We build handling equipment for steelworks, and our customers still change submerged entry nozzles at the continuous caster with a crane hook and two people.
We need a floor-standing hydraulic manipulator arm with a gripper, so that one operator can do the change alone.

1. Carry a nozzle of 135 kg and 130 to 180 mm outside diameter. Its centre of mass lies within 75 mm of the place gripped.
2. Reach 2.5 m from the column's axis with the nozzle gripped at any height from 0.5 to 1.8 m above the floor. A full lift takes 20 s at most.
3. Racks and casting position lie up to 160° apart round the column. Nozzles lie flat in the rack and stand upright at the caster. They must not tilt while they rise.
4. The operator must feel the nozzle meet its seat. At full reach a steady push of 100 N must be enough, and the arm must stay where it is left.
5. A mains failure must leave the load hanging. With a burst hose it may sink at 0.2 m/s at most. The gripper must not let go of a hanging load, and an overload must not be lifted.
6. The foot stands on concrete within a 1.1 m square. The only hoist on site lifts 400 kg.
7. The supply is 230 V single phase, 20 A. There is no compressed air.
8. Expect radiant heat and sparks at the gripper, and scale dust everywhere.
9. Other tools will follow, so the tool joint is ISO 9409-1-160-6-M10.
10. We need 25 arms a year. We are a steel fabricator with a machine shop. There is no money for patterns or dies, and two fitters build each arm.
11. This is a middle-priced product: dearer than a hoist, far cheaper than a robot.

---

**Twelve kilonewton metres on one column**

The nozzle weighs 135 kg, and I allow the same for the gripper and its joints, so the arm is rated for 270 kg. With my estimates for the forearm, elbow and links, the moment at the column is about 12 kN m at full stretch. A second case matters as much. With the forearm square to the arm, the same weight twists the arm with about 3.9 kN m.

**Rising without tilting**

A carriage on a mast would keep the nozzle level, but its guide rollers would carry the 12 kN m on rails open to scale dust. I choose two parallel links of 1,300 mm, pinned 560 mm apart on the post and at the elbow. They need only pins and greased bushes, and the elbow's spindle stays upright at every height. The price is reach: 3,119 mm with the links level, 2,834 mm at either end of the lift.

The links swing 38.7° each way, which moves the gripped point from 412 to 2,037 mm above the floor. Twist puts 3.9 kN m / 0.56 m = 7 kN sideways on each link's tip. Each link is therefore a welded box, 92 mm deep, that widens from 116 mm at the elbow to 307 mm at the post.

**Feel instead of motors**

Motors on the horizontal joints would hide the contact that the operator must feel. Post, elbow and wrist therefore turn freely by hand. A sealed slewing ring rated for 48 kN m carries the post; elbow and wrist turn on pairs of tapered roller bearings.

Free joints would drift, so each has an adjustable drag brake, a laminate puck on steel. At the post, 2,400 N × 0.3 × 0.148 m gives 107 N m, or 34 N at full reach. That also holds the loaded arm on a slope of 107 / 12,000, about 9 mm per metre, and eight jacks level the foot better than that. The elbow's 66 N m asks 46 N at the nozzle, and the wrist's 24 N m, at 0.504 m, asks 48 N.

**One ram between the links**

The ram hangs in trunnions under the upper link and pushes on the lower one. Its lever stays between about 243 and 325 mm, so the pressure changes little with height. The worst place is near 20° up: my estimate of 4.76 kN at the elbow, × 1.22 m / 0.287 m, asks 20.2 kN. A 63 mm plunger gives 31 kN at 100 bar, so the rated load needs about 65 bar.

The ram is single-acting. A double-acting one could add the pump's force to the arm's weight when a brittle nozzle meets its seat; here gravity alone lowers, with the pump at rest. At 5.5 L/min the 405 mm stroke takes 14 s.

**Nothing falls**

The lock valve is flanged directly on the ram, with no hose between. If a hose bursts while it is open, its 7 L/min limiter lets the tool sink at 0.16 m/s at most.

A plain pressure switch cannot judge the load, because the empty arm already asks 40 to 47 bar depending on height. A bought load monitor reads link angle and ram pressure and compares them with taught curves. It blocks an overload, and blocks release until the load is set down. Release also takes two buttons.

**Elbow and forearm**

Two forked blocks, pinned to the links, hold a fixed spindle of 42CrMo4. I estimate 2.3 kN m where it enters each block; at 57 mm diameter that is 126 MPa, and it reverses as the forearm swings from side to side, so the bar is quenched and tempered to 900 MPa. Its fatigue strength, with the notch at the 8 mm blend, has still to be worked out.

The forearm is a 114.3 × 6 tube with a diagonal tie 207 mm above it at the root. The tube alone would reach 74 MPa. The tie takes 3.9 / 0.207 = 19 kN at 28 MPa and reduces the sag.

**Gripping and turning a ceramic tube**

Two jaws carry 112° Vs with hardened, serrated inserts. Crossing links make the jaws travel alike, so the nozzle stays centred. A 50 mm cylinder pushes their tails apart with 19.6 kN, and I count on 6.9 kN at each pad. At a friction of 0.3 the inserts hold 2 × 6.9 × 0.3 / sin 56° = 5 kN against a weight of 1.3 kN. A twin lock valve on the cylinder keeps the grip.

For the quarter turn, a hydraulic actuator would need two more hoses in the hot zone. I use a self-locking 62:1 worm gearbox with a 200 mm handwheel. A nozzle 75 mm off centre makes 99 N m; at 30% efficiency the wheel's grip, 89 mm out, asks about 60 N, for 15.5 turns. A latch holds both end positions.

**A foot in three lifts**

One welded base, floor plate included, would weigh more than the hoist can take. I split it into a floor plate, a drum and a pedestal; the pedestal, the heaviest, is about 260 kg. Eight ribs carry the moment out to bolts at 385 mm radius. With the arm square to the two anchor rows, the four on the far side share 12 kN m / 0.9 m, about 3.3 kN each; over a corner, one anchor takes up to about 6 kN.

**Fabrication at 25 a year**

Castings are out without patterns. Structural pieces are S355 plate, pipe and bar, laser-cut, flame-cut or sawn, then welded. Bores and joint faces are finished after welding, because weld heat moves them. Wrist and roll spindles are turned with their tool flanges from one 42CrMo4 billet. The links' and jaws' pins are ground shaft steel in phosphor bronze bushes; the ram's gland and guide piston are turned from cast-iron bar. The cabinet is 2 mm sheet on a sawn pine stand. Bearings, valves, gearbox and power pack are bought.

**Hoses and supply**

Three hoses and one cable run from the cabinet to a block on the post. One hose and the cable loop over to the ram. Two hoses follow the lower link and forearm to the gripper, the last stretch in silicone fire sleeves. These lines limit the post to 180°, where polyurethane buffers meet steel horns. The 1.5 kW motor draws about 9 A.

**Building and servicing**

The fitters level, anchor and grout the plate, then stack drum, pedestal, ring and post. Lower link, ram, upper link, elbow, forearm and gripper follow. The forearm's joints are dowelled with the wrist set plumb. The ring's screws, the post's buffers and the brake screws can be reached with the arm standing. A 125% proof load and the teaching of the load monitor come last.

**Check against the brief**

The model that follows doesn't yet have the lowering stop I ask for under 4, the steel stand and the door under 8, or the adapter plate under 9; all must be in it before it is released.

1. Load: met, 65 of 100 bar at the worst height. The jaws close on 130 and 180 mm. Friction on real nozzles, and whether they stand 6.9 kN at each pad, are to be tested.
2. Reach, height and time: met, with 2,834 mm at worst, 412 to 2,037 mm, and 14 s.
3. Swing and turn: met, 180° and 90°. Many users will want 270° of slew, which the hoses forbid. The handle stands upright when the tool is rolled, so rolling is done at hand height.
4. Push: the brakes take 34 to 48 N of the 100 N; the friction of ring, bearings and seals under load comes on top and has to be worked out. The whole push, the feel at the seat and the drift of the loaded arm are to be tested. If the operator keeps lowering on the seat, up to 4.76 − 1.32 = 3.4 kN of arm rests on the nozzle, so the load monitor's set-down signal must also stop the lowering, and without the 0.5 s that it waits before a release: at 0.16 m/s the arm would sink 80 mm in that time.
5. Holding: met by layout, with 0.16 m/s after a burst; the interlocks are to be tested. The cost is that empty jaws, too, must rest on a support before they open.
6. Foot and hoist: met, 1,000 × 930 mm and about 260 kg. The anchors' rating in the site's concrete must be compared with their 6 kN.
7. Supply: met, about 9 of 20 A at 230 V single phase, and no compressed air.
8. Heat and dust: missed at the cabinet, the rest to be tested. The oil isn't specified yet; it must be a fire-resistant fluid that suits seals, hoses and valves. The cabinet's pine stand could catch fire from sparks. A steel one must replace it; its section, its joints and its hold on the floor have to be worked out. A door that seals round the pendant's cable must close the cabinet. How it is stiffened and locked, how the cable passes its seal and where the motor's heat goes have to be worked out; the motor's cooling behind it, and the dust that still enters by the roof's vents, are then to be tested. The ram's boot packs clear of the lower link and clevis. Its folds start 72 mm up from the rod's pin, and with the ram shut and 9° out of square even the widest, 88 mm in radius, stays 72 × cos 9° − 88 × sin 9° = 57 mm above it; the clevis ends at 28 mm and the link at 36 mm.
9. Tool joint: missed as drawn. It needs an adapter plate, to come loose with every arm, which isn't in the model yet. Bolt circle, screw size and dowel follow the standard at wrist and roll, but the threads sit in the tool and a 50 mm spigot centres it, so a standard tool doesn't fit the bare spindle. The plate is a 40 mm disc of S355, 200 mm across, with a recess for the spigot behind and the standard's 100 mm centring in front. Its six M10 threads and its dowel hole run right through: the spindle's screws take 18 mm from behind and leave 22 mm for the tool's. Its 9 kg count with the tool. The gripper stays screwed straight to the spindle.
10. Volume and tooling: met, with no patterns or dies. The fitters' hours are to be measured on the first arm.
11. Price: not costed; material, bought parts and hours have to be added up before release.

design.py (build123d, millimetres) builds the pieces and their assembly, and ends with product, the parts list, where each made piece names the folder of its shop programs. Its other words: bodies: what moves as one, the first standing still; joins: how the copies of a body hold; joints: a tree, each at 0 in the pose drawn; stops: copies that meet at the end of a range; loops: pins that close a linkage; couples: gears, screws, belts and cables; springs: their two ends; order: each copy with the way it comes from, and how far; show: about six seconds of the product at work; stands: false if it is held, hung or bolted down; mounted: what a wall, door or bench holds; carries: the load of its use; yearly: how many are made in a year; spec: the ratings, loads, sizes and flows of such a product; drives: what moves each axis; tools: tool points with their payload; harnesses: wires and cables with their ends, holds and runs, cut to length; tolerances: datums, sizes and fits that matter, by piece. Part 1 of 5:

FILE: design.py
"""Pedestal-mounted hydraulic manipulator with a gripper for submerged entry nozzles."""

from math import asin, atan2, cos, degrees, hypot, radians, sin, tan

from build123d import *


BASE_TURN, POST_TURN, LIFT_ANGLE, ELBOW_TURN, WRIST_TURN, JAW_OPEN = -16, 150, -24.5, 142, -16, 10
POST_RANGE, ELBOW_SWING, WRIST_SWING, ROLL_SWING, GRIP_STROKE = (-60, 120), 150, 95, 90, 100

# Threads, fasteners and fits
PITCH = {3: 0.5, 4: 0.7, 5: 0.8, 6: 1, 8: 1.25, 10: 1.5, 12: 1.75, 14: 1.5, 16: 2, 20: 2.5, 24: 3, 27: 1.5}
TAP_DRILL = {d: round(d - pitch, 1) for d, pitch in PITCH.items()}
CLEAR = {3: 3.4, 4: 4.5, 5: 5.5, 6: 6.6, 8: 9, 10: 11, 12: 13.5, 16: 17.5, 20: 22, 24: 26}
HEXAGON = {5: (8, 3.5, 4.7), 6: (10, 4, 5.2), 8: (13, 5.3, 6.8), 10: (16, 6.4, 8.4), 12: (18, 7.5, 10.8),
           16: (24, 10, 14.8), 20: (30, 12.5, 18), 24: (36, 15, 21.5)}  # across flats, head, nut
SOCKET = {6: (10, 5), 8: (13, 6), 10: (16, 8), 12: (18, 10), 16: (24, 14)}  # head, key
RUN, PRESS, DOWEL_PRESS, WELD_PLAY, FACING = 0.06, 0.06, 0.015, 0.3, 2
EDGE_BREAK, WINDOW_RIM = 0.4, 150  # chamfer on the outlines of plates that a hand meets, and on openings with a rim longer than this
X, Y, Z = Vector(1, 0, 0), Vector(0, 1, 0), Vector(0, 0, 1)
STANDING = (Align.CENTER, Align.CENTER, Align.MIN)

# Floor plate, drum and pedestal
PLATE, HEAVY_PLATE = 20, 25
FLOOR_L, FLOOR_W = 1000, 930
GROUT_HOLE_D = 400  # the levelled plate is grouted through it
ANCHORS = [(x, y) for y in (-432, 432) for x in (-460, -220, 220, 460)]
JACKS = [(x - 60 * x / abs(x), y) for x, y in ANCHORS]  # level the post so that the arm does not drift
FEED_CLIPS = [(470, y) for y in (200, 245, 290, 335)]
RIBS, BASE_BOLT_R, BASE_BOLT_TURN, RIB_TURN = 8, 385, 14, 5
FOOT_D, OCTAGON_R, CORE_D, CORE_WALL = 890, 445, 219, 8
DRUM_H, DRUM_WEB_R, DRUM_WEB_T, DRUM_BAR = 295, 395, 8, (15, 55)
DRUM_Z = HEAVY_PLATE + PLATE
PEDESTAL_Z = DRUM_Z + DRUM_H + 2 * PLATE
PEDESTAL_H, PEDESTAL_FLANGE_D, RIB_FOOT_R, RIB_TOP_R, RIB_TOE = 510, 385, 430, 165, 12
SEAT_Z, SEAT_D, SEAT_BORE, SEAT_H = PEDESTAL_Z + PEDESTAL_H + PLATE, 296, 226, 28

# Slewing ring and post
RING_BORE, RING_RACE, RING_D, RING_H, RING_STEP = 228, 324, 430, 36, 6
POST_SCREWS, RING_INNER_R, RING_OUTER_R, RING_SCREW_TURN = 18, 131, 192.5, 14
STOP_RIBS, STOP_R, STOP_Z, BUFFER_D, BUFFER_L, BUFFER_STUD_L = (1, 6), 260, 850, 70, 70, 14  # slew stops
STOP_HALF = (360 / RIBS * (STOP_RIBS[1] - STOP_RIBS[0]) - POST_RANGE[1] + POST_RANGE[0]) / 2
STOP_TURN = BASE_TURN + RIB_TURN + 360 / RIBS * STOP_RIBS[0] + STOP_HALF - POST_RANGE[0] - POST_TURN
STOP_SEAT = Vector(STOP_R, -PLATE / 2 - BUFFER_L).rotate(Axis.Z, STOP_HALF)
STOP_RIM, STOP_SCREW_XS, STOP_EAR_W = 40, (-15, 15), 90
RING_Z = SEAT_Z + SEAT_H
POST_FLANGE_Z, POST_FLANGE_D, POST_FLANGE_T = RING_Z + RING_H + RING_STEP, 440, 28
POST_PILOT_D, POST_PILOT_H, POST_DRAINS = RING_RACE - 0.2, 2, [(x, y) for x in (-75, 75) for y in (-75, 75)]
POST_Z, POST_TOP, POST_D, POST_WALL = POST_FLANGE_Z + POST_FLANGE_T, 1775, 273, 9.5
POST_EDGE_BREAK = 0.3
BAND_WALL, BAND_H = 8, 70
BAND_GAP = 12  # takes up the pipe's tolerance
BAND_D = POST_D + WELD_PLAY + 2 * BAND_WALL
LID_T, HEAD_H, HEAD_WALL, HEAD_LID_T = 12, 103, 4, 5
HEAD_SPACER_D = 21
PIVOT_X, PIVOT_Z, PIVOT_GAP = 210, 1180, 560
LUG_Y, LUG_T, LUG_R = 100, 60, 44
THRUST_STEP, THRUST_REACH, THRUST_SWEEP_R = 2.5, 48, 14  # lugs, eyes and tangs have their thrust faces milled after welding
POST_BRAKE_TURN, POST_BRAKE_Z, BULKHEAD_TURN = -178, SEAT_Z + 15, -153
BULKHEAD_FACE, BULKHEAD_W, BULKHEAD_LOW, BULKHEAD_HIGH = 208, 144, -30, 90
BULKHEAD_SCREWS, PORT_X, PORT_YS, SIDE_PORT_ZS = (-16, 16), 178, (-42, -15, 15, 42), (62, 22)
POST_CLIPS = [(112, 1655), (-75, 1655)]  # angle, height
RIM_CLIP_R, RIM_CLIP_TURN = 210, -150  # leads the ram's cable outward, clear of brake and stop horns

# Links
LINK_L, LINK_H, SKIN_T, SIDE_T, LINER_T = 1300, 92, 6, 8, 5
WEB_H = LINK_H - 2 * SKIN_T
EYE_L, EYE_T, FORK_Y, TIP_Y = 90, 50, 103.5, 58
ROOT_Y, BOX_END = FORK_Y + EYE_T, LINK_L - EYE_L - PLATE
TAPER = degrees(atan2(ROOT_Y - TIP_Y, BOX_END - EYE_L))
SIDE_L = (BOX_END - EYE_L - SIDE_T * sin(radians(TAPER))) / cos(radians(TAPER))
SIDE_CLIPS = (230, 560, 890)
MONITOR_AT, MONITOR_L, MONITOR_W, MONITOR_T, MONITOR_FOOT = 310, 100, 44, 34, 4  # load monitor, on the upper link's far side
MONITOR_SCREWS = [(x, y) for x in (-35, 35) for y in (-30, 30)]
SLOT_X, SLOT_L, SLOT_W = 700, 450, 100
BOOT_WINDOW = [(218, 55, 20), (285, 93, 60), (430, 90, 60), (560, 42, 25)]  # along, half width, corner radius
PIN_D, BUSH_D, BUSH_FLANGE_D, BUSH_FLANGE_T = 40, 48, 62, 3
SHIM_D, SHIM_T, SHIM_ROOM = 50, 2.3, 2.5  # shims between welded cheeks take up 2 mm either way, and leave 0.4 of end play
LINK_PIN_L, LINK_CAP, SMALL_CAP = 2 * ROOT_Y + 1, (72, 10), (56, 8)
DOUBLER_T, LONG_BUSH_L, SHORT_BUSH_L, GREASE_WAY = 12, 55, 23, 5

# Lift ram, a single-acting plunger
TRUNNION, ROD_PIN = (560, -115), (260, 10)  # along and above the upper and the lower link
RAM_SHUT, RAM_OPEN = 316, 721
BARREL_D, BARREL_BORE, BARREL_LOW, BARREL_TOP, CAP_SPIGOT = 90, 75, -150, 355, 10
PLUNGER_D, ROD_EYE_L, ROD_PIN_D, PISTON_H, PISTON_FLOOR, PISTON_FLATS = 63, 55, 30, 25, 8, 68
PLUNGER_L = BARREL_TOP - CAP_SPIGOT - PISTON_H + RAM_SHUT - ROD_EYE_L
GLAND_HEAD, GLAND_THREAD, PISTON_PILOT_D, PISTON_PILOT_H = 45, 80, 36, 4
GLAND_L = PLUNGER_L + ROD_EYE_L - RAM_OPEN - BARREL_LOW + GLAND_HEAD
WIPER, ROD_SEAL, GUIDES = (4, 6, 71), (20, 11, 73), [(36, 10, 66), (95, 10, 66)]  # groove: start, width, diameter
WIPER_LAND_D, ROD_SEAL_H = 68.5, 10  # housings after ISO 6195 A and ISO 5597
GLAND_RING, BACK_UP_T = (83, 6.2, 69.4), 1.4  # housing after ISO 3601-2, with a back-up ring on the O-ring's dry side
LIP_GRIP = 1.2
TRUNNION_Y, TRUNNION_FACE, TRUNNION_H, TRUNNION_SCREW_R = 70, 62, 64, 32
BRACKET_Y = TRUNNION_Y + BUSH_FLANGE_T + SHIM_ROOM + PLATE
LOCK_VALVE_T, LOCK_SCREWS = 70, [(y, z) for y in (-38, 38) for z in (-20, 8)]
LOCK_SIDE, LOCK_PORT, LOCK_SOCKET, SENSOR_SOCKET = 62, (48, -6), (16, -14), (16, -82, -26)
PORT_NOSE_D, PORT_BODY_D, PORT_BORE = 12, 16, 6
NOSE_RING, BODY_RING = (-4.5, 2, 9.6), (4, 2, 13.6)
FACE_RING_D, FACE_RING_W, FACE_RING_DEPTH = 29, 3.4, 1.9  # groove for an O-ring 24 x 2.5 under the lock valve
ROD_PIN_FLAT, ROD_PIN_FLAT_W = 12, 14
BOOT_WALL, BOOT_FOLDS = 0.6, ((3, 36, 56), (8, 46, 88))  # count, root and crest radius: inside the lower link, and above it
CLEVIS_W, CLEVIS_R, CLEVIS_GAP, CLEVIS_DEPTH, CLEVIS_SCREW_Y = 90, 28, 41, 32, 33
ROD_PIN_L = CLEVIS_W + 1
CLEVIS_HEEL, CLEVIS_TOE, CLEVIS_FOOT_T, CLEVIS_SCREW_XS = -36, 74, 32, (-20, 58)
CLEVIS_LOW, CLEVIS_DOWEL_X, CLEVIS_DOWEL_D = -ROD_PIN[1] - WEB_H / 2, 40, 20

# Elbow
ELBOW_X, BLOCK_W, BLOCK_H, BLOCK_GAP, SPINDLE_END_D = 170, 110, 80, 57, 57
SPINDLE_TIP_D, SPINDLE_LEDGE, SPINDLE_BLEND_R, RELIEF_R, RELIEF_DEPTH = 46, 12, 8, 3, 1.5
BLOCK_THROAT, BLOCK_CORNER, ELBOW_PIN_L, SPINDLE_CAP_H = 55, 14, BLOCK_W + 1, 30
DISC_D, DISC_T = 220, 15
DISC_SCREWS, DISC_DOWELS = [(-60, -10), (-60, 10)], [(-35, -39), (-35, 39)]
ELBOW_STOP_R, ELBOW_STOP_D, ELBOW_STOP_L, ELBOW_BUFFER_D, DOG_T = 110, 30, 70, 70, 50
DOG_HALF = ELBOW_STOP_R * sin(radians(ELBOW_SWING)) - ELBOW_BUFFER_D / 2
CROSS_DOWEL_D, CROSS_DOWEL_L, CAP_FLOOR = 16, 100, 10
DISC_Z = BLOCK_H / 2 + DISC_T
ELBOW_HUB_Z, ELBOW_HUB_L, HUB_FLAT_Z = BLOCK_H / 2 + DISC_T + 2, 422, 100
BLOCK_CLIP = (-62, 8)

# Tapered roller bearing 32012 X with nut KM12, washer MB12 and lip seal, in elbow, wrist and roll
BEARING_BORE, BEARING_D, BEARING_W, SEAL_BORE, SEAL_W, SEAT_DEPTH, BEARING_EDGE = 60, 95, 23, 75, 8, 33, 1.5
HUB_D, HUB_BORE, HUB_FLAT, TAB_T, KEYWAY = 130, 70, 55, 1.5, (-6, 22)
CAP_SCREW_R, DOWEL_D, DOWEL_L = 56, 10, 40

# Drag brakes, on dry tracks that are masked from paint: post 107, elbow 66 and wrist 24 N m at a friction of 0.3
PUCK_D, PUCK_L, SPRING_D, SPRING_WIRE, SPRING_L, SPRING_FREE_L, BRAKE_BORE = 17.3, 22, 17, 3.4, 37, 47, 17.5
SLEEVE_L, SLEEVE_HEAD, SLEEVE_THREAD_L, SLEEVE_AF, SLEEVE_GAP = 88, 10, 47, 32, 3
ELBOW_BRAKE_R, WRIST_BRAKE_R = 91, 105
SHORT_BRAKE_L, SHORT_THREAD_L = 77, 29
BRAKE_BLOCK_W, BRAKE_STEP, BRAKE_SCREW_Y, BRAKE_SCREW_Z, BRAKE_SCREW_SUNK = 70, (-14, 10), 24, 100, 13

# Forearm; heights are taken from the lower elbow pin
FOREARM_L, TUBE_Z, TUBE_D, TUBE_WALL = 935, 239, 114.3, 6
ROOT_X, ROOT_BOLTS = HUB_FLAT + 2 * PLATE, [(y, z) for y in (-65, 65) for z in (-52, 52)]
FLANGE_X = 680  # behind the circle that the gripper rolls through with the wrist on its stop
FLANGE_Z, FLANGE_D, FLANGE_LOW, GUSSET_L, GUSSET_H = 214, 374, 167, 75, 125
FLANGE_BOLTS = [(-105, 333), (105, 333), (-140, 199), (140, 199)]
ROOT_DOWELS, FLANGE_DOWELS = [(-75, 0), (75, 0)], [(-90, 190), (90, 190)]  # reamed with the wrist set plumb
TIE_D, TIE_WALL, TIE_BOLT_Y = 48.3, 5, 102
TIE_START, TIE_END = (HUB_FLAT + PLATE + HEAVY_PLATE, 446), (FLANGE_X, 345)
TIE_SLOPE = degrees(atan2(TIE_START[1] - TIE_END[1], TIE_END[0] - TIE_START[0]))
TIE_L = (TIE_END[0] - TIE_START[0]) / cos(radians(TIE_SLOPE))
STRUT_X, STRUT = 200, (30, 10)
STRUT_H = TIE_START[1] - (STRUT_X - TIE_START[0]) * tan(radians(TIE_SLOPE)) - TIE_D / 2 / cos(radians(TIE_SLOPE)) - TUBE_Z - TUBE_D / 2
TUBE_CLIPS = (320, 585)
NECK_X, NECK = FLANGE_X + 2 * PLATE, (50, 90)
NECK_L = FOREARM_L - HUB_FLAT - NECK_X

# Wrist and roll joints, from the face of the tool flange (bolt circle and dowel of ISO 9409-1-160-6-M10)
TOOL_Z, TOOL_FLANGE_D, TOOL_BOLT_R, PILOT_D = 45, 185, 80, 50
SHORT_HUB_Z, SHORT_HUB_L = 25, 120
TRACK_T, TRACK_BORE, TRACK_RIM, QUADRANT_R = 12, HUB_D + 4, 12, 155
TRACK_Z = PLATE + TRACK_T
LATCH_R, LATCH_Z, LATCH_THREAD_L, LATCH_STROKE, LATCH_HOLE = 105, TRACK_Z + 34, 33, 10, 10.5
BUMPER_D, BUMPER_H, BUMPER_STUD_L, WRIST_BUMPER_X, ROLL_BUMPER = 40, 32, 10, -143, (110, 125)

# Roll drive: a self-locking worm gearbox (flange ISO 5211 F07, key DIN 6885) with a handwheel, behind the gripper
ROLL_RATIO, WORM_OFFSET, GEAR_D, GEAR_L, GEAR_PILOT_D, GEAR_BOLT_R = 62, 50, 96, 56, 55, 35
GEAR_CAP_D, GEAR_CAP_H, GEAR_CAP_ROOM, GEAR_CAP_SCREW_TURN = 128, 26, 16, 15
GEAR_Z = SHORT_HUB_Z + SHORT_HUB_L + GEAR_CAP_H
STUB_D, STUB_END, KEY_W, KEY_H, KEY_L, KEY_SUNK, KEY_Z = 28, GEAR_Z + 49, 8, 7, 40, 4, GEAR_Z + 24
WHEEL_D, WHEEL_W, WHEEL_HUB_D, WORM_L, WORM_SHAFT_D = 75, 16, 44, 40, 16
HANDWHEEL_D, HANDWHEEL_RIM, HANDWHEEL_HUB, HANDWHEEL_Y = 200, 22, (40, 24), 120
GEAR_TILT = -10  # the handwheel swings under the wrist's dog, and inside the loop of the gripper's hoses

# Gripper, from the wrist axis and the roll axis
BODY_X, BODY_FRONT, BODY_Y, BODY_GAP, BODY_T = 138, 335, 215, 150, 15
JAW_PIVOT, JAW_PIN_L = (285, 140), BODY_GAP + 2 * BODY_T + 1
BOSS_D, CARRIER_H, CHEEK_Z, CHEEK_T, FACE_U = 64, 143, 38, 12, 50
BOSS_L = BODY_GAP - 2 * (BUSH_FLANGE_T + SHIM_ROOM)
TAIL, LINK_FRONT, LINK_REAR = (-90, 10), (34, -44), (-48, 6)  # ahead of and outboard of a jaw's pivot
JAW_SCREW, JAW_H, PAD_AT, PAD_TURN, PAD_H = (-42, 54), 60, (230, 40), -20, 80
PAD_HEEL, PAD_TOE, PAD_BACK = (-50, -75), (60, 94), (-50, 68)  # from the root of the pad's V, along its front flank
VEE_R, FLANK_ANGLES, FLANK_L = 12, (248, 360), 90
INSERT_H, INSERT_W, INSERT_T, INSERT_ALONG, INSERT_SCREW_X, INSERT_FLOOR = 70, 50, 15, 64, 17.5, 5
TOOTH_PITCH, TOOTH_DEPTH, TOOTH_ROOT_R = 5, 2, 0.5
GRIP_X, EQUALISER_PIN_L = 504, 25  # the centre of a nozzle of 130 mm
HANDLE_X, HANDLE_D, HANDLE_L, GRIP_L = 280, 22, 520, 235
SOCKET_L, SOCKET_LAP, SOCKET_DEPTH, GRIP_DEPTH = 130, 25, 60, 100
HANDLE_PIN_D, HANDLE_PIN_IN = 5, 30  # from each end of the rod

# Cabinet, from the middle of its lower back edge
CABINET_AT, CABINET_W, CABINET_D, CABINET_H, SHEET_T = (800, 1450, 550), 910, 400, 850, 2
PANEL_Y, PANEL_T = -28, 6
PANEL_BOLTS = [(x, z) for z in (58, 792) for x in (-400, 400)]
HOOD_XS, HOOD_W, HOOD_H, HOOD_D = (45, 270), 205, 65, 200
BOX_X, BOX_Z, BOX_W, BOX_H, BOX_D, BOX_LIP = -415, 535, 286, 240, 143, 22
BOX_SCREWS = [(x, z) for x in (-400, -145) for z in (570, 742)]
COVER_SCREWS = [(x, z) for x in (-385, -165) for z in (BOX_Z + 13, BOX_Z + BOX_H - 13)]
GLAND_XS, GLAND_Y, GLAND_HOLE = (-395, -355, -315, -275, -230, -175), -95, 16.4
FLOOR_GLAND, GROMMET_HOLE = (-285, -73), 26
RAIL_X, RAIL_Z, RAIL_L, CLINCH_HOLE = -342, 670, 140, 5.4
BOX_EARTH, PANEL_EARTH, SHELL_EARTH = (-310, 575), (390, 730), (438, 640)
BOARD_AT, BOARD_W, BOARD_H, BOARD_T = (-202, 665), 120, 130, 1.6
BOARD_HOLES = [(x, y) for x in (-55, 55) for y in (-60, 60)]
PENDANT_NETS = ("FUSED", "RUN", "UP", "DOWN", "GRIP", "RELEASE", "SPEED", "GND")
VALVE_NETS = ("LIFT", "LOWER", "CLOSE", "OPEN", "GND", "SPEED", "RUN", "GRIPPED")
RAM_NETS, INVERTER_NETS = ("RUN", "LIGHT", "GND", "SET_DOWN", "CAPACITY", "LOWER"), ("PUMP", "FULL", "SPEED", "GND")
MONITOR_NETS = (*RAM_NETS[:-1], "PRESSURE")
PACK_AT, PACK_SCREWS = (150, -190, 430), [(x, z) for x in (-92, 92) for z in (55, 125)]
MOTOR_Z, MOTOR_D, MOTOR_L = 85, 156, 260  # frame IEC 80
MOTOR_FLANGE_D, MOTOR_FLANGE_T, MOTOR_SPIGOT_D, MOTOR_BOLT_R = 200, 12, 130, 82.5  # flange IEC 60072 FF165
PACK_PORT, FILTER_AT, FILTER_PORT = (-75, 20, 25), (-85, -95, 0), (-22, 0, 70)
LEVEL_AT, LEVEL_T, LEVEL_BOLTS = (150, 0, -68), 14, (-38, 38)
STACK_AT, STACK_SCREWS, STACK_PORTS, STACK_INLETS = (-150, 150), [(-45, 65), (45, 65)], (-39, 0, 39), (13, -13)
STACK_BOTTLE, STACK_SOCKET = (55, -35, 35), (-42, -20, 130)
PENDANT_AT, PANEL_CLIPS = (-72, 625), [(380, 300), (-390, 250)]
ISOLATOR_AT, ISOLATOR_SCREWS = (-290, 675), [(y, z) for y in (-45, 45) for z in (-75, 75)]
HALF_W, HALF_T = (CABINET_W - SHEET_T) / 2, SHEET_T / 2
SHELL_FOLD = [(-HALF_W, SHEET_T - CABINET_D), (-HALF_W, -HALF_T), (HALF_W, -HALF_T), (HALF_W, SHEET_T - CABINET_D)]
HOOD_FOLD = [(HALF_T - HOOD_D, 0), (HALF_T - HOOD_D, HOOD_H), (-HALF_T, HOOD_H), (-HALF_T, 0)]
BOX_FOLD = [(HALF_T - BOX_D, BOX_LIP), (HALF_T - BOX_D, HALF_T), (-HALF_T, HALF_T), (-HALF_T, BOX_H - HALF_T),
            (HALF_T - BOX_D, BOX_H - HALF_T), (HALF_T - BOX_D, BOX_H - BOX_LIP)]
COVER_FOLD = [(-3, -1), (-3, -BOX_D - HALF_T), (BOX_W + 3, -BOX_D - HALF_T), (BOX_W + 3, -1)]

# Timber stand, from the floor under the cabinet's back
TIMBER_T, TIMBER_W = 38, 89
UPRIGHT_X, UPRIGHT_TOP, SKID_FRONT, SKID_BACK = 500, 1520, -720, 280
RAIL_ZS = (120, CABINET_AT[2] + PANEL_BOLTS[0][1], CABINET_AT[2] + PANEL_BOLTS[2][1], 1475)
BOARD_Y, FLOOR_BOARD_L = -330, 1400
BRACE_FOOT, BRACE_HEAD = (-640, 19), (TIMBER_T * 1.5, 1415)
BRACE_LEAN = degrees(atan2(BRACE_HEAD[0] - BRACE_FOOT[0], BRACE_HEAD[1] - BRACE_FOOT[1]))
BRACE_L = (BRACE_HEAD[1] - BRACE_FOOT[1]) / cos(radians(BRACE_LEAN))
BRACE_ENDS = (-20, BRACE_L + 140)


# ---------------------------------------------------------------- features


def polar(r, angle, *z):
    return (r * cos(radians(angle)), r * sin(radians(angle)), *z)


def circle_of(count, r, start, *z):
    return [polar(r, start + 360 * k / count, *z) for k in range(count)]


def at(origin, z_dir=Z, x_dir=None):
    return Location(Plane(origin, x_dir=x_dir, z_dir=z_dir))


def outline(points, plane=Plane.XY):
    """A closed outline; a third number rounds that corner."""
    with BuildSketch(plane) as sketch:
        with BuildLine():
            Polyline([p[:2] for p in points], close=True)
        make_face()
        for x, y, radius in (p for p in points if len(p) == 3):
            fillet(sketch.vertices().sort_by_distance((x, y, 0))[0], radius)
    return sketch.sketch


def both_sides(half):
    """An outline that is symmetric about X, from its half."""
    return half + [(x, -y, *radius) for x, y, *radius in reversed(half)]


def turn(points):
    """Revolves a half section, given as (radius, z), about Z."""
    revolve(outline(points, Plane.XZ), Axis.Z)


def slab(points, thickness, z=0, mode=Mode.ADD):
    extrude(outline(points, Plane.XY.offset(z)), thickness, dir=Z, mode=mode)


def rod(start, along, d, length, mode=Mode.ADD):
    add(Solid.make_cylinder(d / 2, length, Plane(start, z_dir=along)), mode=mode)


def block(low, high, mode=Mode.ADD):
    add(Solid.make_box(*(Vector(high) - Vector(low)), Plane(low, x_dir=X, z_dir=Z)), mode=mode)


def tube(d, bore, length, z=0):
    rod((0, 0, z), Z, d, length)
    rod((0, 0, z), Z, bore, length, Mode.SUBTRACT)


def drill(places, along, d, depth, blind=False):
    """Holes from these places; a blind one ends in the drill's point."""
    tools = [Solid.make_cylinder(d / 2, depth, Plane(p, z_dir=along)) for p in places]
    if blind:
        tools += [Solid.make_cone(d / 2, 0, 0.3 * d, Plane(Vector(p) + along * depth, z_dir=along)) for p in places]
    add(tools, mode=Mode.SUBTRACT)


def tap(places, along, d, depth):
    """Blind tapped holes, drilled three pitches deeper than the thread."""
    drill(places, along, TAP_DRILL[d], depth + 3 * PITCH[d], blind=True)
    drill(places, along, d, depth)


def countersink(places, along, d):
    add([Solid.make_cone(d / 2, 0, d / 2, Plane(p, z_dir=along)) for p in places], mode=Mode.SUBTRACT)


def break_edges(*sides, size=EDGE_BREAK):
    """Chamfers the outline and the large windows of a plate's faces on these sides."""
    flats = [faces().sort_by(Axis((0, 0, 0), side))[-1] for side in sides]
    chamfer([edge for face in flats for wire in face.wires() if wire.length > WINDOW_RIM for edge in wire.edges()], size)


def hexagon(flats, z, height, mode=Mode.ADD):
    slab(circle_of(6, flats / 2 / cos(radians(30)), 0), height, z, mode)


def keyway(floor, middle, length):
    with BuildSketch(Plane((floor, 0, middle), x_dir=Z, z_dir=X)) as sketch:
        SlotOverall(length, KEY_W)
    extrude(sketch.sketch, 5, mode=Mode.SUBTRACT)


def tab_keyway(nut_z):
    """The slot for the tab of a lock washer MB12."""
    low, high = (nut_z + z for z in KEYWAY)
    keyway(BEARING_BORE / 2 - 2.5, (low + high) / 2, high - low)


def fold(points, length):
    """Sheet folded along Z, from its middle line; the inner radius is one thickness."""
    with BuildSketch() as sketch:
        with BuildLine():
            FilletPolyline(*points, radius=1.5 * SHEET_T)
        trace(line_width=SHEET_T)
    extrude(sketch.sketch, length, dir=Z)


def ring(d, bore, length):
    with BuildPart() as piece:
        tube(d, bore, length)
    return piece.part


def bar(width, height, length):
    with BuildPart() as piece:
        Box(width, height, length, align=STANDING)
    return piece.part


def round_bar(d, length):
    with BuildPart() as piece:
        Cylinder(d / 2, length, align=STANDING)
    return piece.part


# ---------------------------------------------------------------- floor plate, drum and pedestal


def base_bolts(z):
    return circle_of(RIBS, BASE_BOLT_R, BASE_BOLT_TURN, z)


def make_floor_plate():
    with BuildPart() as piece:
        with BuildSketch():
            RectangleRounded(FLOOR_L, FLOOR_W, 10)
            Circle(GROUT_HOLE_D / 2, mode=Mode.SUBTRACT)
        extrude(amount=HEAVY_PLATE)
        drill([(*p, 0) for p in ANCHORS], Z, 18, HEAVY_PLATE)
        drill(base_bolts(0), Z, 20, HEAVY_PLATE)
        drill([(*p, 0) for p in JACKS], Z, 16, HEAVY_PLATE)
        tap([(*p, HEAVY_PLATE) for p in FEED_CLIPS], -Z, 6, 12)
    return piece.part


def make_drum_foot():
    with BuildPart() as piece:
        tube(FOOT_D, 170, PLATE)
        drill(base_bolts(0), Z, CLEAR[20], PLATE)
    return piece.part


def make_drum_tube():
    return ring(CORE_D, CORE_D - 2 * CORE_WALL, DRUM_H)


def make_drum_web():
    """The inner corners are clipped to clear the tube's welds."""
    inner, clip = CORE_D / 2, 15
    with BuildPart() as piece:
        slab([(inner + clip, 0), (DRUM_WEB_R, 0), (DRUM_WEB_R, DRUM_H), (inner + clip, DRUM_H), (inner, DRUM_H - clip), (inner, clip)], DRUM_WEB_T)
    return piece.part


def make_drum_bar():
    return bar(*DRUM_BAR, DRUM_H)


def octagon(bore):
    with BuildPart() as piece:
        slab([(*p, 10) for p in circle_of(RIBS, OCTAGON_R, RIB_TURN)], PLATE)
        drill([(0, 0, 0)], Z, bore, PLATE)
        drill(base_bolts(0), Z, CLEAR[24], PLATE)
    return piece.part


def make_drum_top():
    return octagon(600)


def make_pedestal_plate():
    return octagon(170)


def make_pedestal_tube():
    return ring(CORE_D, CORE_D - 2 * CORE_WALL, PEDESTAL_H)


def make_pedestal_rib():
    inner, clip = CORE_D / 2, 15
    with BuildPart() as piece:
        slab([(inner + clip, 0), (RIB_FOOT_R, 0), (RIB_FOOT_R, RIB_TOE), (RIB_TOP_R, PEDESTAL_H), (inner + clip, PEDESTAL_H),
              (inner, PEDESTAL_H - clip), (inner, clip)], PLATE)
        break_edges(Z, -Z)
    return piece.part


def make_stop_horn():
    """Carries a rib on outward, into the way of the post's buffers; its round nose sheds the hoses."""
    reach, drop = STOP_R + BUFFER_D / 2, 90
    heel = RIB_TOP_R + (RIB_FOOT_R - RIB_TOP_R) * drop / (PEDESTAL_H - RIB_TOE)
    with BuildPart() as piece:
        slab([(RIB_TOP_R, 0), (heel, -drop), (reach, -2 * STOP_RIM, BUFFER_D / 2), (reach, 0, BUFFER_D / 2)], PLATE)
    return piece.part


def ring_screws(z):
    """One on each side of every rib, where a torque wrench reaches it from below."""
    return [p for side in (-1, 1) for p in circle_of(RIBS, RING_INNER_R, BASE_TURN + RIB_TURN + side * RING_SCREW_TURN, z)]


def make_pedestal_flange():
    with BuildPart() as piece:
        tube(PEDESTAL_FLANGE_D, 60, PLATE)
        break_edges(Z, -Z)
        drill(ring_screws(0), Z, CLEAR[16], PLATE)
    return piece.part


def make_ring_seat():
    """Carries the slewing ring; its rim is the drum of the post brake."""
    with BuildPart() as piece:
        tube(SEAT_D, SEAT_BORE, SEAT_H)
        drill(ring_screws(0), Z, CLEAR[16], SEAT_H)
    return piece.part


# ---------------------------------------------------------------- post


def stop_screws(z):
    return [polar(STOP_SEAT.X + x, STOP_TURN, z) for x in STOP_SCREW_XS]


def post_flange_outline():
    """The ear carries the stop block."""
    with BuildSketch() as sketch:
        Circle(POST_FLANGE_D / 2)
        Rectangle(STOP_SEAT.X + BUFFER_D / 2, STOP_EAR_W, rotation=STOP_TURN, align=(Align.MIN, Align.CENTER))
        fillet(sketch.vertices().sort_by_distance(polar(POST_FLANGE_D, STOP_TURN, 0))[2:4], 20)
        Circle(30, mode=Mode.SUBTRACT)
    return sketch.sketch


def make_post_flange():
    screws = circle_of(POST_SCREWS, RING_OUTER_R, 0, POST_FLANGE_T)
    with BuildPart() as piece:
        extrude(post_flange_outline(), POST_FLANGE_T)
        tube(POST_PILOT_D, 60, POST_PILOT_H, -POST_PILOT_H)
        drill(screws + stop_screws(POST_FLANGE_T), -Z, CLEAR[16], POST_FLANGE_T)
        drill(screws, -Z, 26, 16)
        drill([(*p, POST_FLANGE_T) for p in POST_DRAINS], -Z, 7, POST_FLANGE_T + POST_PILOT_H)
        tap([polar(RIM_CLIP_R, RIM_CLIP_TURN, POST_FLANGE_T)], -Z, 6, 12)
    return piece.part


BUFFER_SEATS = [at((0, side * STOP_SEAT.Y, 0), polar(1, side * (90 + STOP_HALF), 0), Z) for side in (-1, 1)]


def make_stop_block():
    """Hangs under the post flange; its ends are mitred so that each buffer meets its horn squarely."""
    half, top = BUFFER_D / 2, POST_FLANGE_Z - STOP_Z
    with BuildPart() as piece:
        slab(both_sides([(x, STOP_SEAT.Y + x * tan(radians(STOP_HALF))) for x in (-half, half)]), top + STOP_RIM, -STOP_RIM)
        tap([(x, 0, top) for x in STOP_SCREW_XS], -Z, 16, 22)
        for seat in map(Plane, BUFFER_SEATS):
            tap([seat.origin], -seat.z_dir, 12, BUFFER_STUD_L + 3)
    return piece.part


def make_post_tube():
    with BuildPart() as piece:
        tube(POST_D, POST_D - 2 * POST_WALL, POST_TOP - POST_Z)
        break_edges(Z, size=POST_EDGE_BREAK)
        for angle, z in POST_CLIPS:
            drill([polar(POST_D / 2, angle, z - POST_Z)], -Vector(polar(1, angle)), 6, POST_WALL + 1)
        drill([polar(POST_D / 2, BULKHEAD_TURN, PIVOT_Z + z - POST_Z) for z in BULKHEAD_SCREWS], -Vector(polar(1, BULKHEAD_TURN)), 8, POST_WALL + 1)
    return piece.part


def band():
    """Rolled open, drawn tight on the post and welded there."""
    tube(BAND_D, BAND_D - 2 * BAND_WALL, BAND_H)
    slab([(0, 0), (-BAND_GAP, BAND_WALL - BAND_D), (BAND_GAP, BAND_WALL - BAND_D)], BAND_H, mode=Mode.SUBTRACT)


def make_upper_band():
    with BuildPart() as piece:
        band()
    return piece.part


def make_lower_band():
    with BuildPart() as piece:
        band()
        drill([polar(BAND_D / 2, BULKHEAD_TURN, BAND_H / 2 + z) for z in BULKHEAD_SCREWS], -Vector(polar(1, BULKHEAD_TURN)), 8, BAND_WALL + 1)
    return piece.part


def make_post_lug():
    """Its foot is saddled to the band."""
    with BuildPart() as piece:
        block((100 - PIVOT_X, -BAND_H / 2, -THRUST_STEP), (0, BAND_H / 2, LUG_T - THRUST_STEP))
        rod((0, 0, -THRUST_STEP), Z, 2 * LUG_R, LUG_T)
        block((-THRUST_REACH, -THRUST_REACH, -THRUST_STEP), (THRUST_REACH, THRUST_REACH, 0), Mode.SUBTRACT)
        drill([(-PIVOT_X, -BAND_H, LUG_Y)], Y, BAND_D, 2 * BAND_H)
        drill([(0, 0, 0)], Z, BUSH_D, LUG_T)
        drill([(0, LUG_R, LUG_T / 2)], -Y, 8, LUG_R)  # for a grease nipple
    return piece.part


def make_rear_pad():
    """Takes the cabinet where that rides on the post."""
    with BuildPart() as piece:
        slab([(-195, -70, 8), (-100, -70), (-100, 70), (-195, 70, 8)], EYE_T)
        drill([(0, 0, 0)], Z, BAND_D, EYE_T)
    return piece.part


def make_post_lid():
    with BuildPart() as piece:
        tube(POST_D - 8, 12, LID_T)
    return piece.part


def make_post_head():
    """The cover over the post's top."""
    return ring(CORE_D, CORE_D - 2 * HEAD_WALL, HEAD_H)


def make_head_spacer():
    return ring(HEAD_SPACER_D, HEAD_SPACER_D - 2 * HEAD_WALL, HEAD_H)


def make_head_lid():
    return ring(CORE_D, CLEAR[12], HEAD_LID_T)


def make_brake_bracket():
    top = POST_Z - 6 - POST_BRAKE_Z
    with BuildPart() as piece:
        slab([(-25, -25, 12), (25, -25, 12), (25, top), (-25, top)], PLATE)
        drill([(0, 0, 0)], Z, 27, PLATE)
    return piece.part


def make_brake_sleeve():
    """Guides puck and spring; M27 x 1.5 outside, M20 inside."""
    nose = SLEEVE_L
    with BuildPart() as piece:
        turn([(0, 0), (11.5, 0), (12, 0.5), (12, nose - 22), (13.5, nose - 20.5), (13.5, nose - 4), (12.3, nose - 4), (12.3, nose), (0, nose)])
        hexagon(SLEEVE_AF, nose, SLEEVE_HEAD)
        drill([(0, 0, 0)], Z, BRAKE_BORE, nose + SLEEVE_HEAD)
        drill([(0, 0, nose + SLEEVE_HEAD)], -Z, 20, SLEEVE_THREAD_L)
    return piece.part


def make_brake_puck():
    with BuildPart() as piece:
        Cylinder(PUCK_D / 2, PUCK_L, align=STANDING)
        chamfer(piece.edges().filter_by(GeomType.CIRCLE), 0.5)
    return piece.part


def make_brake_spring():
    return ring(SPRING_D, SPRING_D - 2 * SPRING_WIRE, SPRING_L)


def make_bulkhead_block():
    """Flat-faced ports M14 x 1.5 (ISO 9974): the ram's cable and its oil go straight up, the gripper's two oil ways sideways."""
    below = [(PORT_X, y, BULKHEAD_LOW) for y in PORT_YS]
    with BuildPart() as piece:
        block((120, -BULKHEAD_W / 2, BULKHEAD_LOW), (BULKHEAD_FACE, BULKHEAD_W / 2, BULKHEAD_HIGH))
        drill([(0, 0, BULKHEAD_LOW)], Z, BAND_D, BULKHEAD_HIGH - BULKHEAD_LOW)
        drill([(BULKHEAD_FACE, 0, z) for z in BULKHEAD_SCREWS], -X, CLEAR[8], 70)
        drill(below[:2], Z, 12.5, BULKHEAD_HIGH - BULKHEAD_LOW)
        for (x, y, z), height in zip(below[2:], SIDE_PORT_ZS):
            drill([(x, y, z)], Z, 12.5, height - z + 8, blind=True)
            drill([(x, BULKHEAD_W / 2, height)], -Y, 8, BULKHEAD_W / 2 - y)
        drill(below, Z, 14, 14)
        drill([(PORT_X, y, BULKHEAD_HIGH) for y in PORT_YS[:2]], -Z, 14, 14)
        tap([(PORT_X, BULKHEAD_W / 2, z) for z in SIDE_PORT_ZS], -Y, 14, 14)
    return piece.part


# ---------------------------------------------------------------- pins and bushes


def bush(length):
    inner, outer, rim = (PIN_D + PRESS) / 2, (BUSH_D + PRESS) / 2, BUSH_FLANGE_D / 2
    turn([(inner + 0.8, -BUSH_FLANGE_T), (rim, -BUSH_FLANGE_T), (rim, 0), (outer, 0), (outer, length - 2), (outer - 0.6, length),
          (inner + 0.8, length), (inner, length - 0.8), (inner, 0.8 - BUSH_FLANGE_T)])


def make_long_bush():
    """Its grease way is set under the lug's nipple."""
    with BuildPart() as piece:
        bush(LONG_BUSH_L)
        drill([(0, 0, LUG_T / 2)], Y, GREASE_WAY, BUSH_D)
    return piece.part


def make_short_bush():
    with BuildPart() as piece:
        bush(SHORT_BUSH_L)
    return piece.part


def capped_pin(d, length):
    rod((0, 0, -length / 2), Z, d - RUN, length)
    chamfer(edges().filter_by(GeomType.CIRCLE), 1)
    for end in (-1, 1):
        tap([(0, 0, end * length / 2)], Z * -end, 16, 28)


def pin(length):
    with BuildPart() as piece:
        capped_pin(PIN_D, length)
    return piece.part


def make_link_pin():
    return pin(LINK_PIN_L)


def make_elbow_pin():
    return pin(ELBOW_PIN_L)


def make_jaw_pin():
    return pin(JAW_PIN_L)


def cap(d, thickness):
    with BuildPart() as piece:
        turn([(CLEAR[16] / 2, 0), (d / 2, 0), (d / 2, thickness - 2), (d / 2 - 2, thickness), (CLEAR[16] / 2, thickness)])
    return piece.part


def make_large_cap():
    return cap(*LINK_CAP)


def make_small_cap():
    return cap(*SMALL_CAP)


# ---------------------------------------------------------------- links


def link_skin():
    slab(both_sides([(THRUST_REACH, ROOT_Y), (EYE_L, ROOT_Y), (BOX_END, TIP_Y)]), SKIN_T)
    block((0, -FORK_Y, 0), (EYE_L, FORK_Y, SKIN_T), Mode.SUBTRACT)
    drill([(EYE_L, 0, 0)], Z, 2 * FORK_Y, SKIN_T)


def make_upper_link_skin():
    with BuildPart() as piece:
        link_skin()
        with BuildSketch(), Locations((SLOT_X, 0)):
            SlotOverall(SLOT_L, SLOT_W)
        extrude(amount=SKIN_T, mode=Mode.SUBTRACT)
        break_edges(Z, -Z)
    return piece.part


def make_lower_link_top():
    """The ram's boot leans into the window at full lift."""
    with BuildPart() as piece:
        link_skin()
        slab(both_sides(BOOT_WINDOW), SKIN_T, mode=Mode.SUBTRACT)
        break_edges(Z, -Z)
    return piece.part


def clevis_screws(z):
    return [(ROD_PIN[0] + x, side * CLEVIS_SCREW_Y, z) for x in CLEVIS_SCREW_XS for side in (-1, 1)]


def clevis_holes(thickness):
    drill(clevis_screws(0), Z, CLEAR[12], thickness)
    drill([(ROD_PIN[0] + CLEVIS_DOWEL_X, 0, 0)], Z, CLEVIS_DOWEL_D, thickness)


def make_lower_link_bottom():
    with BuildPart() as piece:
        link_skin()
        break_edges(Z, -Z)
        clevis_holes(SKIN_T)
    return piece.part


def make_link_doubler():
    """Spreads the ram's thrust to the lower link's sides."""
    with BuildPart() as piece:
        slab([(205, -134, 12), (580, -101, 12), (580, 101, 12), (205, 134, 12)], DOUBLER_T)
        break_edges(-Z)
        clevis_holes(DOUBLER_T)
    return piece.part


def make_link_side():
    return bar(WEB_H, SIDE_T, SIDE_L)


def make_hose_side():
    """The side of the lower link that carries the gripper's hoses."""
    with BuildPart() as piece:
        Box(WEB_H, SIDE_T, SIDE_L, align=STANDING)
        drill([(20, -SIDE_T / 2, z) for z in SIDE_CLIPS], Y, 6, SIDE_T)
    return piece.part


def make_monitor_side():
    """The side of the upper link that carries the load monitor."""
    with BuildPart() as piece:
        Box(WEB_H, SIDE_T, SIDE_L, align=STANDING)
        drill([(y, -SIDE_T / 2, MONITOR_AT + x) for x, y in MONITOR_SCREWS], Y, 6, SIDE_T)
    return piece.part


def eye(bore):
    """Both thrust faces run out in the sweep of the cutter."""
    half = WEB_H / 2
    block((half, -half, -THRUST_STEP), (EYE_L, half, EYE_T + THRUST_STEP))
    drill([(half, -half, z) for z in (-THRUST_SWEEP_R, EYE_T + THRUST_SWEEP_R)], Y, 2 * THRUST_SWEEP_R, WEB_H)
    block((0, -half, 0), (half, half, EYE_T))
    rod((0, 0, 0), Z, WEB_H, EYE_T)
    drill([(0, 0, 0)], Z, bore, EYE_T)


def make_link_eye():
    with BuildPart() as piece:
        eye(PIN_D)
        drill([(0, WEB_H / 2, EYE_T / 2)], -Y, 10, WEB_H / 2)
    return piece.part


def make_link_tang():
    with BuildPart() as piece:
        eye(BUSH_D)
        drill([(0, -WEB_H / 2, EYE_T / 2)], Y, 8, WEB_H / 2)  # for a grease nipple
    return piece.part


def make_link_end():
    with BuildPart() as piece:
        with BuildSketch():
            RectangleRounded(2 * TIP_Y, LINK_H, 3)
        extrude(amount=PLATE)
    return piece.part


def liner(radius, legs):
    """A strip rolled to a U."""
    with BuildPart() as piece:
        with BuildSketch():
            with Locations((-250, 0)):
                SlotCenterToCenter(500, 2 * (radius + LINER_T))
                SlotCenterToCenter(500, 2 * radius, mode=Mode.SUBTRACT)
            split(bisect_by=Plane.YZ.offset(-legs))
        extrude(amount=WEB_H)
    return piece.part


def make_fork_liner():
    return liner(FORK_Y, 0)


def make_slot_liner():
    return liner(SLOT_W / 2, (SLOT_L - SLOT_W) / 2)


def make_trunnion_bracket():
    top = -TRUNNION[1] - LINK_H / 2
    with BuildPart() as piece:
        slab([(-80, top), (-38, -48, 48), (38, -48, 48), (80, top)], PLATE)
        drill([(0, 0, 0)], Z, PIN_D, PLATE)
        drill(circle_of(4, TRUNNION_SCREW_R, 45, 0), Z, 8, PLATE)
    return piece.part


# ---------------------------------------------------------------- lift ram


def make_trunnion_pin():
    r, length = (PIN_D - RUN) / 2, PLATE + 26
    with BuildPart() as piece:
        turn([(0, -10), (41, -10), (42, -9), (42, 0), (r, 0), (r, length - 1), (r - 1, length), (0, length)])
        drill(circle_of(4, TRUNNION_SCREW_R, 45, -10), Z, CLEAR[8], 10)
        tap([(0, 0, -10)], Z, 8, 10)
        drill([(0, 0, 0)], Z, GREASE_WAY, length)
    return piece.part


def make_ram_barrel():
    """Honed tube, threaded M80 x 2 for the gland."""
    inner, outer, thread, length = BARREL_BORE / 2, BARREL_D / 2, GLAND_THREAD / 2, BARREL_TOP - BARREL_LOW
    with BuildPart() as piece:
        turn([(thread, 0), (outer, 0), (outer, length), (inner, length), (inner, 36), (thread - 1, 32), *groove(thread, 27, 5, GLAND_THREAD + 0.6)[2::-1]])
        drill([(0, outer, -BARREL_LOW)], -Y, PORT_NOSE_D, 12)
        countersink([(0, outer, -BARREL_LOW)], -Y, PORT_NOSE_D + 2)
    return piece.part


def make_barrel_cap():
    spigot, outer = BARREL_BORE / 2 - 0.2, BARREL_D / 2
    with BuildPart() as piece:
        turn([(0, -CAP_SPIGOT), (spigot - 1, -CAP_SPIGOT), (spigot, 1 - CAP_SPIGOT), (spigot, 0), (outer, 0), (outer, 10), (outer - 3, 13), (0, 13)])
        drill([(0, 0, 13)], -Z, TAP_DRILL[14], 13 + CAP_SPIGOT)  # for the bleed plug
        drill([(0, 0, 13)], -Z, 14, 14)
    return piece.part


def make_trunnion_block():
    with BuildPart() as piece:
        block((-54, -TRUNNION_Y, -TRUNNION_H / 2), (TRUNNION_FACE, TRUNNION_Y, TRUNNION_H / 2))
        drill([(0, 0, -TRUNNION_H / 2)], Z, BARREL_D + WELD_PLAY, TRUNNION_H)
        drill([(0, -TRUNNION_Y, 0)], Y, BUSH_D, 2 * TRUNNION_Y)
        drill([(TRUNNION_FACE, 0, 0)], -X, PORT_BODY_D, 25)
        countersink([(TRUNNION_FACE, 0, 0)], -X, PORT_BODY_D + 2)
        with BuildSketch(Plane.YZ.offset(TRUNNION_FACE)):
            Circle(FACE_RING_D / 2)
            Circle(FACE_RING_D / 2 - FACE_RING_W, mode=Mode.SUBTRACT)
        extrude(amount=-FACE_RING_DEPTH, mode=Mode.SUBTRACT)
        tap([(TRUNNION_FACE, y, z) for y, z in LOCK_SCREWS], -X, 8, 14)
    return piece.part


def groove(r, start, width, d):
    return [(r, start), (d / 2, start), (d / 2, start + width), (r, start + width)]


def make_port_tube():
    """Carries the oil across the seam between trunnion block and barrel, with an O-ring in each."""
    nose, body, length = (PORT_NOSE_D - RUN) / 2, (PORT_BODY_D - RUN) / 2, TRUNNION_FACE - BARREL_D / 2 - WELD_PLAY
    with BuildPart() as piece:
        turn([(PORT_BORE / 2, -6.5), (nose - 0.5, -6.5), (nose, -6), *groove(nose, *NOSE_RING), (nose, 0), (body, 0),
              *groove(body, *BODY_RING), (body, length), (PORT_BORE / 2, length)])
    return piece.part


def make_ram_gland():
    """The neck takes the boot; the inner end is the stop at full lift."""
    bore, thread, spigot = PLUNGER_D / 2 + 0.25, GLAND_THREAD / 2, BARREL_BORE / 2 - 0.15
    outside = [(42, 0), (42.5, 0.5), (42.5, 15), (51.5, 15), (52.5, 16), (52.5, GLAND_HEAD), (spigot, GLAND_HEAD), (spigot, GLAND_HEAD + 5),
               (thread, GLAND_HEAD + 5), (thread, 69), (spigot, 71), *groove(spigot, *GLAND_RING), (spigot, GLAND_L - 1), (spigot - 1, GLAND_L)]
    seats = [p for seat in (WIPER, ROD_SEAL, *GUIDES) for p in groove(bore, *seat)]
    inside = [(WIPER_LAND_D / 2, 0), (WIPER_LAND_D / 2, WIPER[0]), *seats[1:], (bore, GLAND_L)]
    with BuildPart() as piece:
        turn(outside + inside[::-1])
        for side in (-1, 1):
            drill([(0, side * 52.5, 30)], Y * -side, 8, 7, blind=True)  # for a hook spanner
    return piece.part

def make_ram_plunger():
    r, seat, floor = (PLUNGER_D - RUN) / 2, PISTON_PILOT_D / 2, PLUNGER_L - PISTON_PILOT_H
    with BuildPart() as piece:
        turn([(0, 0), (r - 1.5, 0), (r, 4), (r, PLUNGER_L - 1), (r - 1, PLUNGER_L), (seat + 0.5, PLUNGER_L), (seat, PLUNGER_L - 0.5),
              (seat, floor), (0, floor)])
        tap([(0, 0, 0)], Z, 24, 40)
        tap([(0, 0, floor)], -Z, 16, 32)
    return piece.part


def counterbored_disc(d, height, floor):
    turn([(CLEAR[16] / 2, 0), (d / 2 - 0.5, 0), (d / 2, 0.5), (d / 2, height - 2), (d / 2 - 2, height), (13, height), (13, floor), (CLEAR[16] / 2, floor)])


def make_guide_piston():
    """Steadies the plunger in the bore and ends its stroke; the oil passes its two flats."""
    with BuildPart() as piece:
        counterbored_disc(BARREL_BORE - 0.4, PISTON_H, PISTON_FLOOR)
        Box(PISTON_FLATS, BARREL_BORE, PISTON_H, align=STANDING, mode=Mode.INTERSECT)
        tube(PISTON_PILOT_D - RUN, CLEAR[16], PISTON_PILOT_H - 0.5, 0.5 - PISTON_PILOT_H)
    return piece.part


def clevis_outline(stock=0):
    foot = CLEVIS_LOW + CLEVIS_FOOT_T
    return [(CLEVIS_HEEL, CLEVIS_LOW - stock), (CLEVIS_TOE, CLEVIS_LOW - stock), (CLEVIS_TOE, foot, 8), (CLEVIS_R, foot, 15), (CLEVIS_R, CLEVIS_R, 20),
            (CLEVIS_HEEL, CLEVIS_R, 28)]


def make_rod_clevis():
    """The dowel takes the ram's thrust along the link, the four bolts its moment."""
    with BuildPart() as piece:
        slab(clevis_outline(), CLEVIS_W, -CLEVIS_W / 2)
        block((CLEVIS_HEEL, -CLEVIS_DEPTH, -CLEVIS_GAP / 2), (CLEVIS_TOE, CLEVIS_R, CLEVIS_GAP / 2), Mode.SUBTRACT)
        drill([(0, 0, -CLEVIS_W / 2)], Z, ROD_PIN_D, CLEVIS_W)
        tap([(x, CLEVIS_LOW, side * CLEVIS_SCREW_Y) for x in CLEVIS_SCREW_XS for side in (-1, 1)], Y, 12, 21)
        drill([(CLEVIS_DOWEL_X, CLEVIS_LOW, 0)], Y, CLEVIS_DOWEL_D, CLEVIS_FOOT_T)
        drill([(0, CLEVIS_R, CLEVIS_SCREW_Y)], -Y, 10, CLEVIS_R)
    return piece.part


def make_rod_pin():
    """A bolted cap at each end keeps it in; the set screw on its flat stops it turning."""
    with BuildPart() as piece:
        capped_pin(ROD_PIN_D, ROD_PIN_L)
        with Locations((0, ROD_PIN_FLAT, CLEVIS_SCREW_Y)):
            Box(ROD_PIN_D, ROD_PIN_D, ROD_PIN_FLAT_W, align=(Align.CENTER, Align.MIN, Align.CENTER), mode=Mode.SUBTRACT)
    return piece.part


# ---------------------------------------------------------------- elbow and forearm


def make_elbow_block():
    """The spindle stops on a ledge at the far end of the bore, where it is not bent; the upper block is turned over."""
    with BuildPart() as piece:
        block((-ELBOW_X, -BLOCK_W / 2, -BLOCK_H / 2), (0, BLOCK_W / 2, BLOCK_H / 2))
        Cylinder(BLOCK_W / 2, BLOCK_H)
        rod((-ELBOW_X, -BLOCK_W / 2, 0), Y, BLOCK_H, BLOCK_W)
        slab([(-250, -BLOCK_GAP / 2), (BLOCK_THROAT - ELBOW_X, -BLOCK_GAP / 2, BLOCK_CORNER), (BLOCK_THROAT - ELBOW_X, BLOCK_GAP / 2, BLOCK_CORNER),
              (-250, BLOCK_GAP / 2)], BLOCK_H, -BLOCK_H / 2, Mode.SUBTRACT)
        drill([(-ELBOW_X, -BLOCK_W / 2, 0)], Y, PIN_D, BLOCK_W)
        drill([(0, 0, BLOCK_H / 2)], -Z, SPINDLE_TIP_D, BLOCK_H)
        drill([(0, 0, BLOCK_H / 2)], -Z, SPINDLE_END_D, BLOCK_H - SPINDLE_LEDGE)
        drill([(0, -BLOCK_W / 2, 0)], Y, CROSS_DOWEL_D, BLOCK_W)
        tap([(x, y, BLOCK_H / 2) for x, y in DISC_SCREWS], -Z, 8, 16)
        drill([(x, y, BLOCK_H / 2) for x, y in DISC_DOWELS], -Z, DOWEL_D, DOWEL_L - DISC_T + 1, blind=True)
        tap([(BLOCK_CLIP[0], -BLOCK_W / 2, BLOCK_CLIP[1])], Y, 6, 12)
    return piece.part


ELBOW_BEARING_Z = ELBOW_HUB_Z + SEAT_DEPTH - BEARING_W
ELBOW_RING_Z = ELBOW_HUB_Z + ELBOW_HUB_L - SEAT_DEPTH + BEARING_W
SEAL_RING_H = 14
ELBOW_NUT_Z = ELBOW_RING_Z + SEAL_RING_H
SHORT_NUT_Z = SHORT_HUB_Z + SHORT_HUB_L - SEAT_DEPTH + BEARING_W


def nut_thread(z):
    """Relief and thread M60 x 2 for a lock nut whose washer lies at z."""
    r = BEARING_BORE / 2
    return [*groove(r, z - 3, 4, BEARING_BORE - 3), (r, z + 14.5), (r - 1.5, z + 16)]


SPINDLE_ENDS = (0.5 - BLOCK_H / 2, PIVOT_GAP + BLOCK_H / 2 - 0.5)
RELIEF_Z = ELBOW_NUT_Z - 1.5
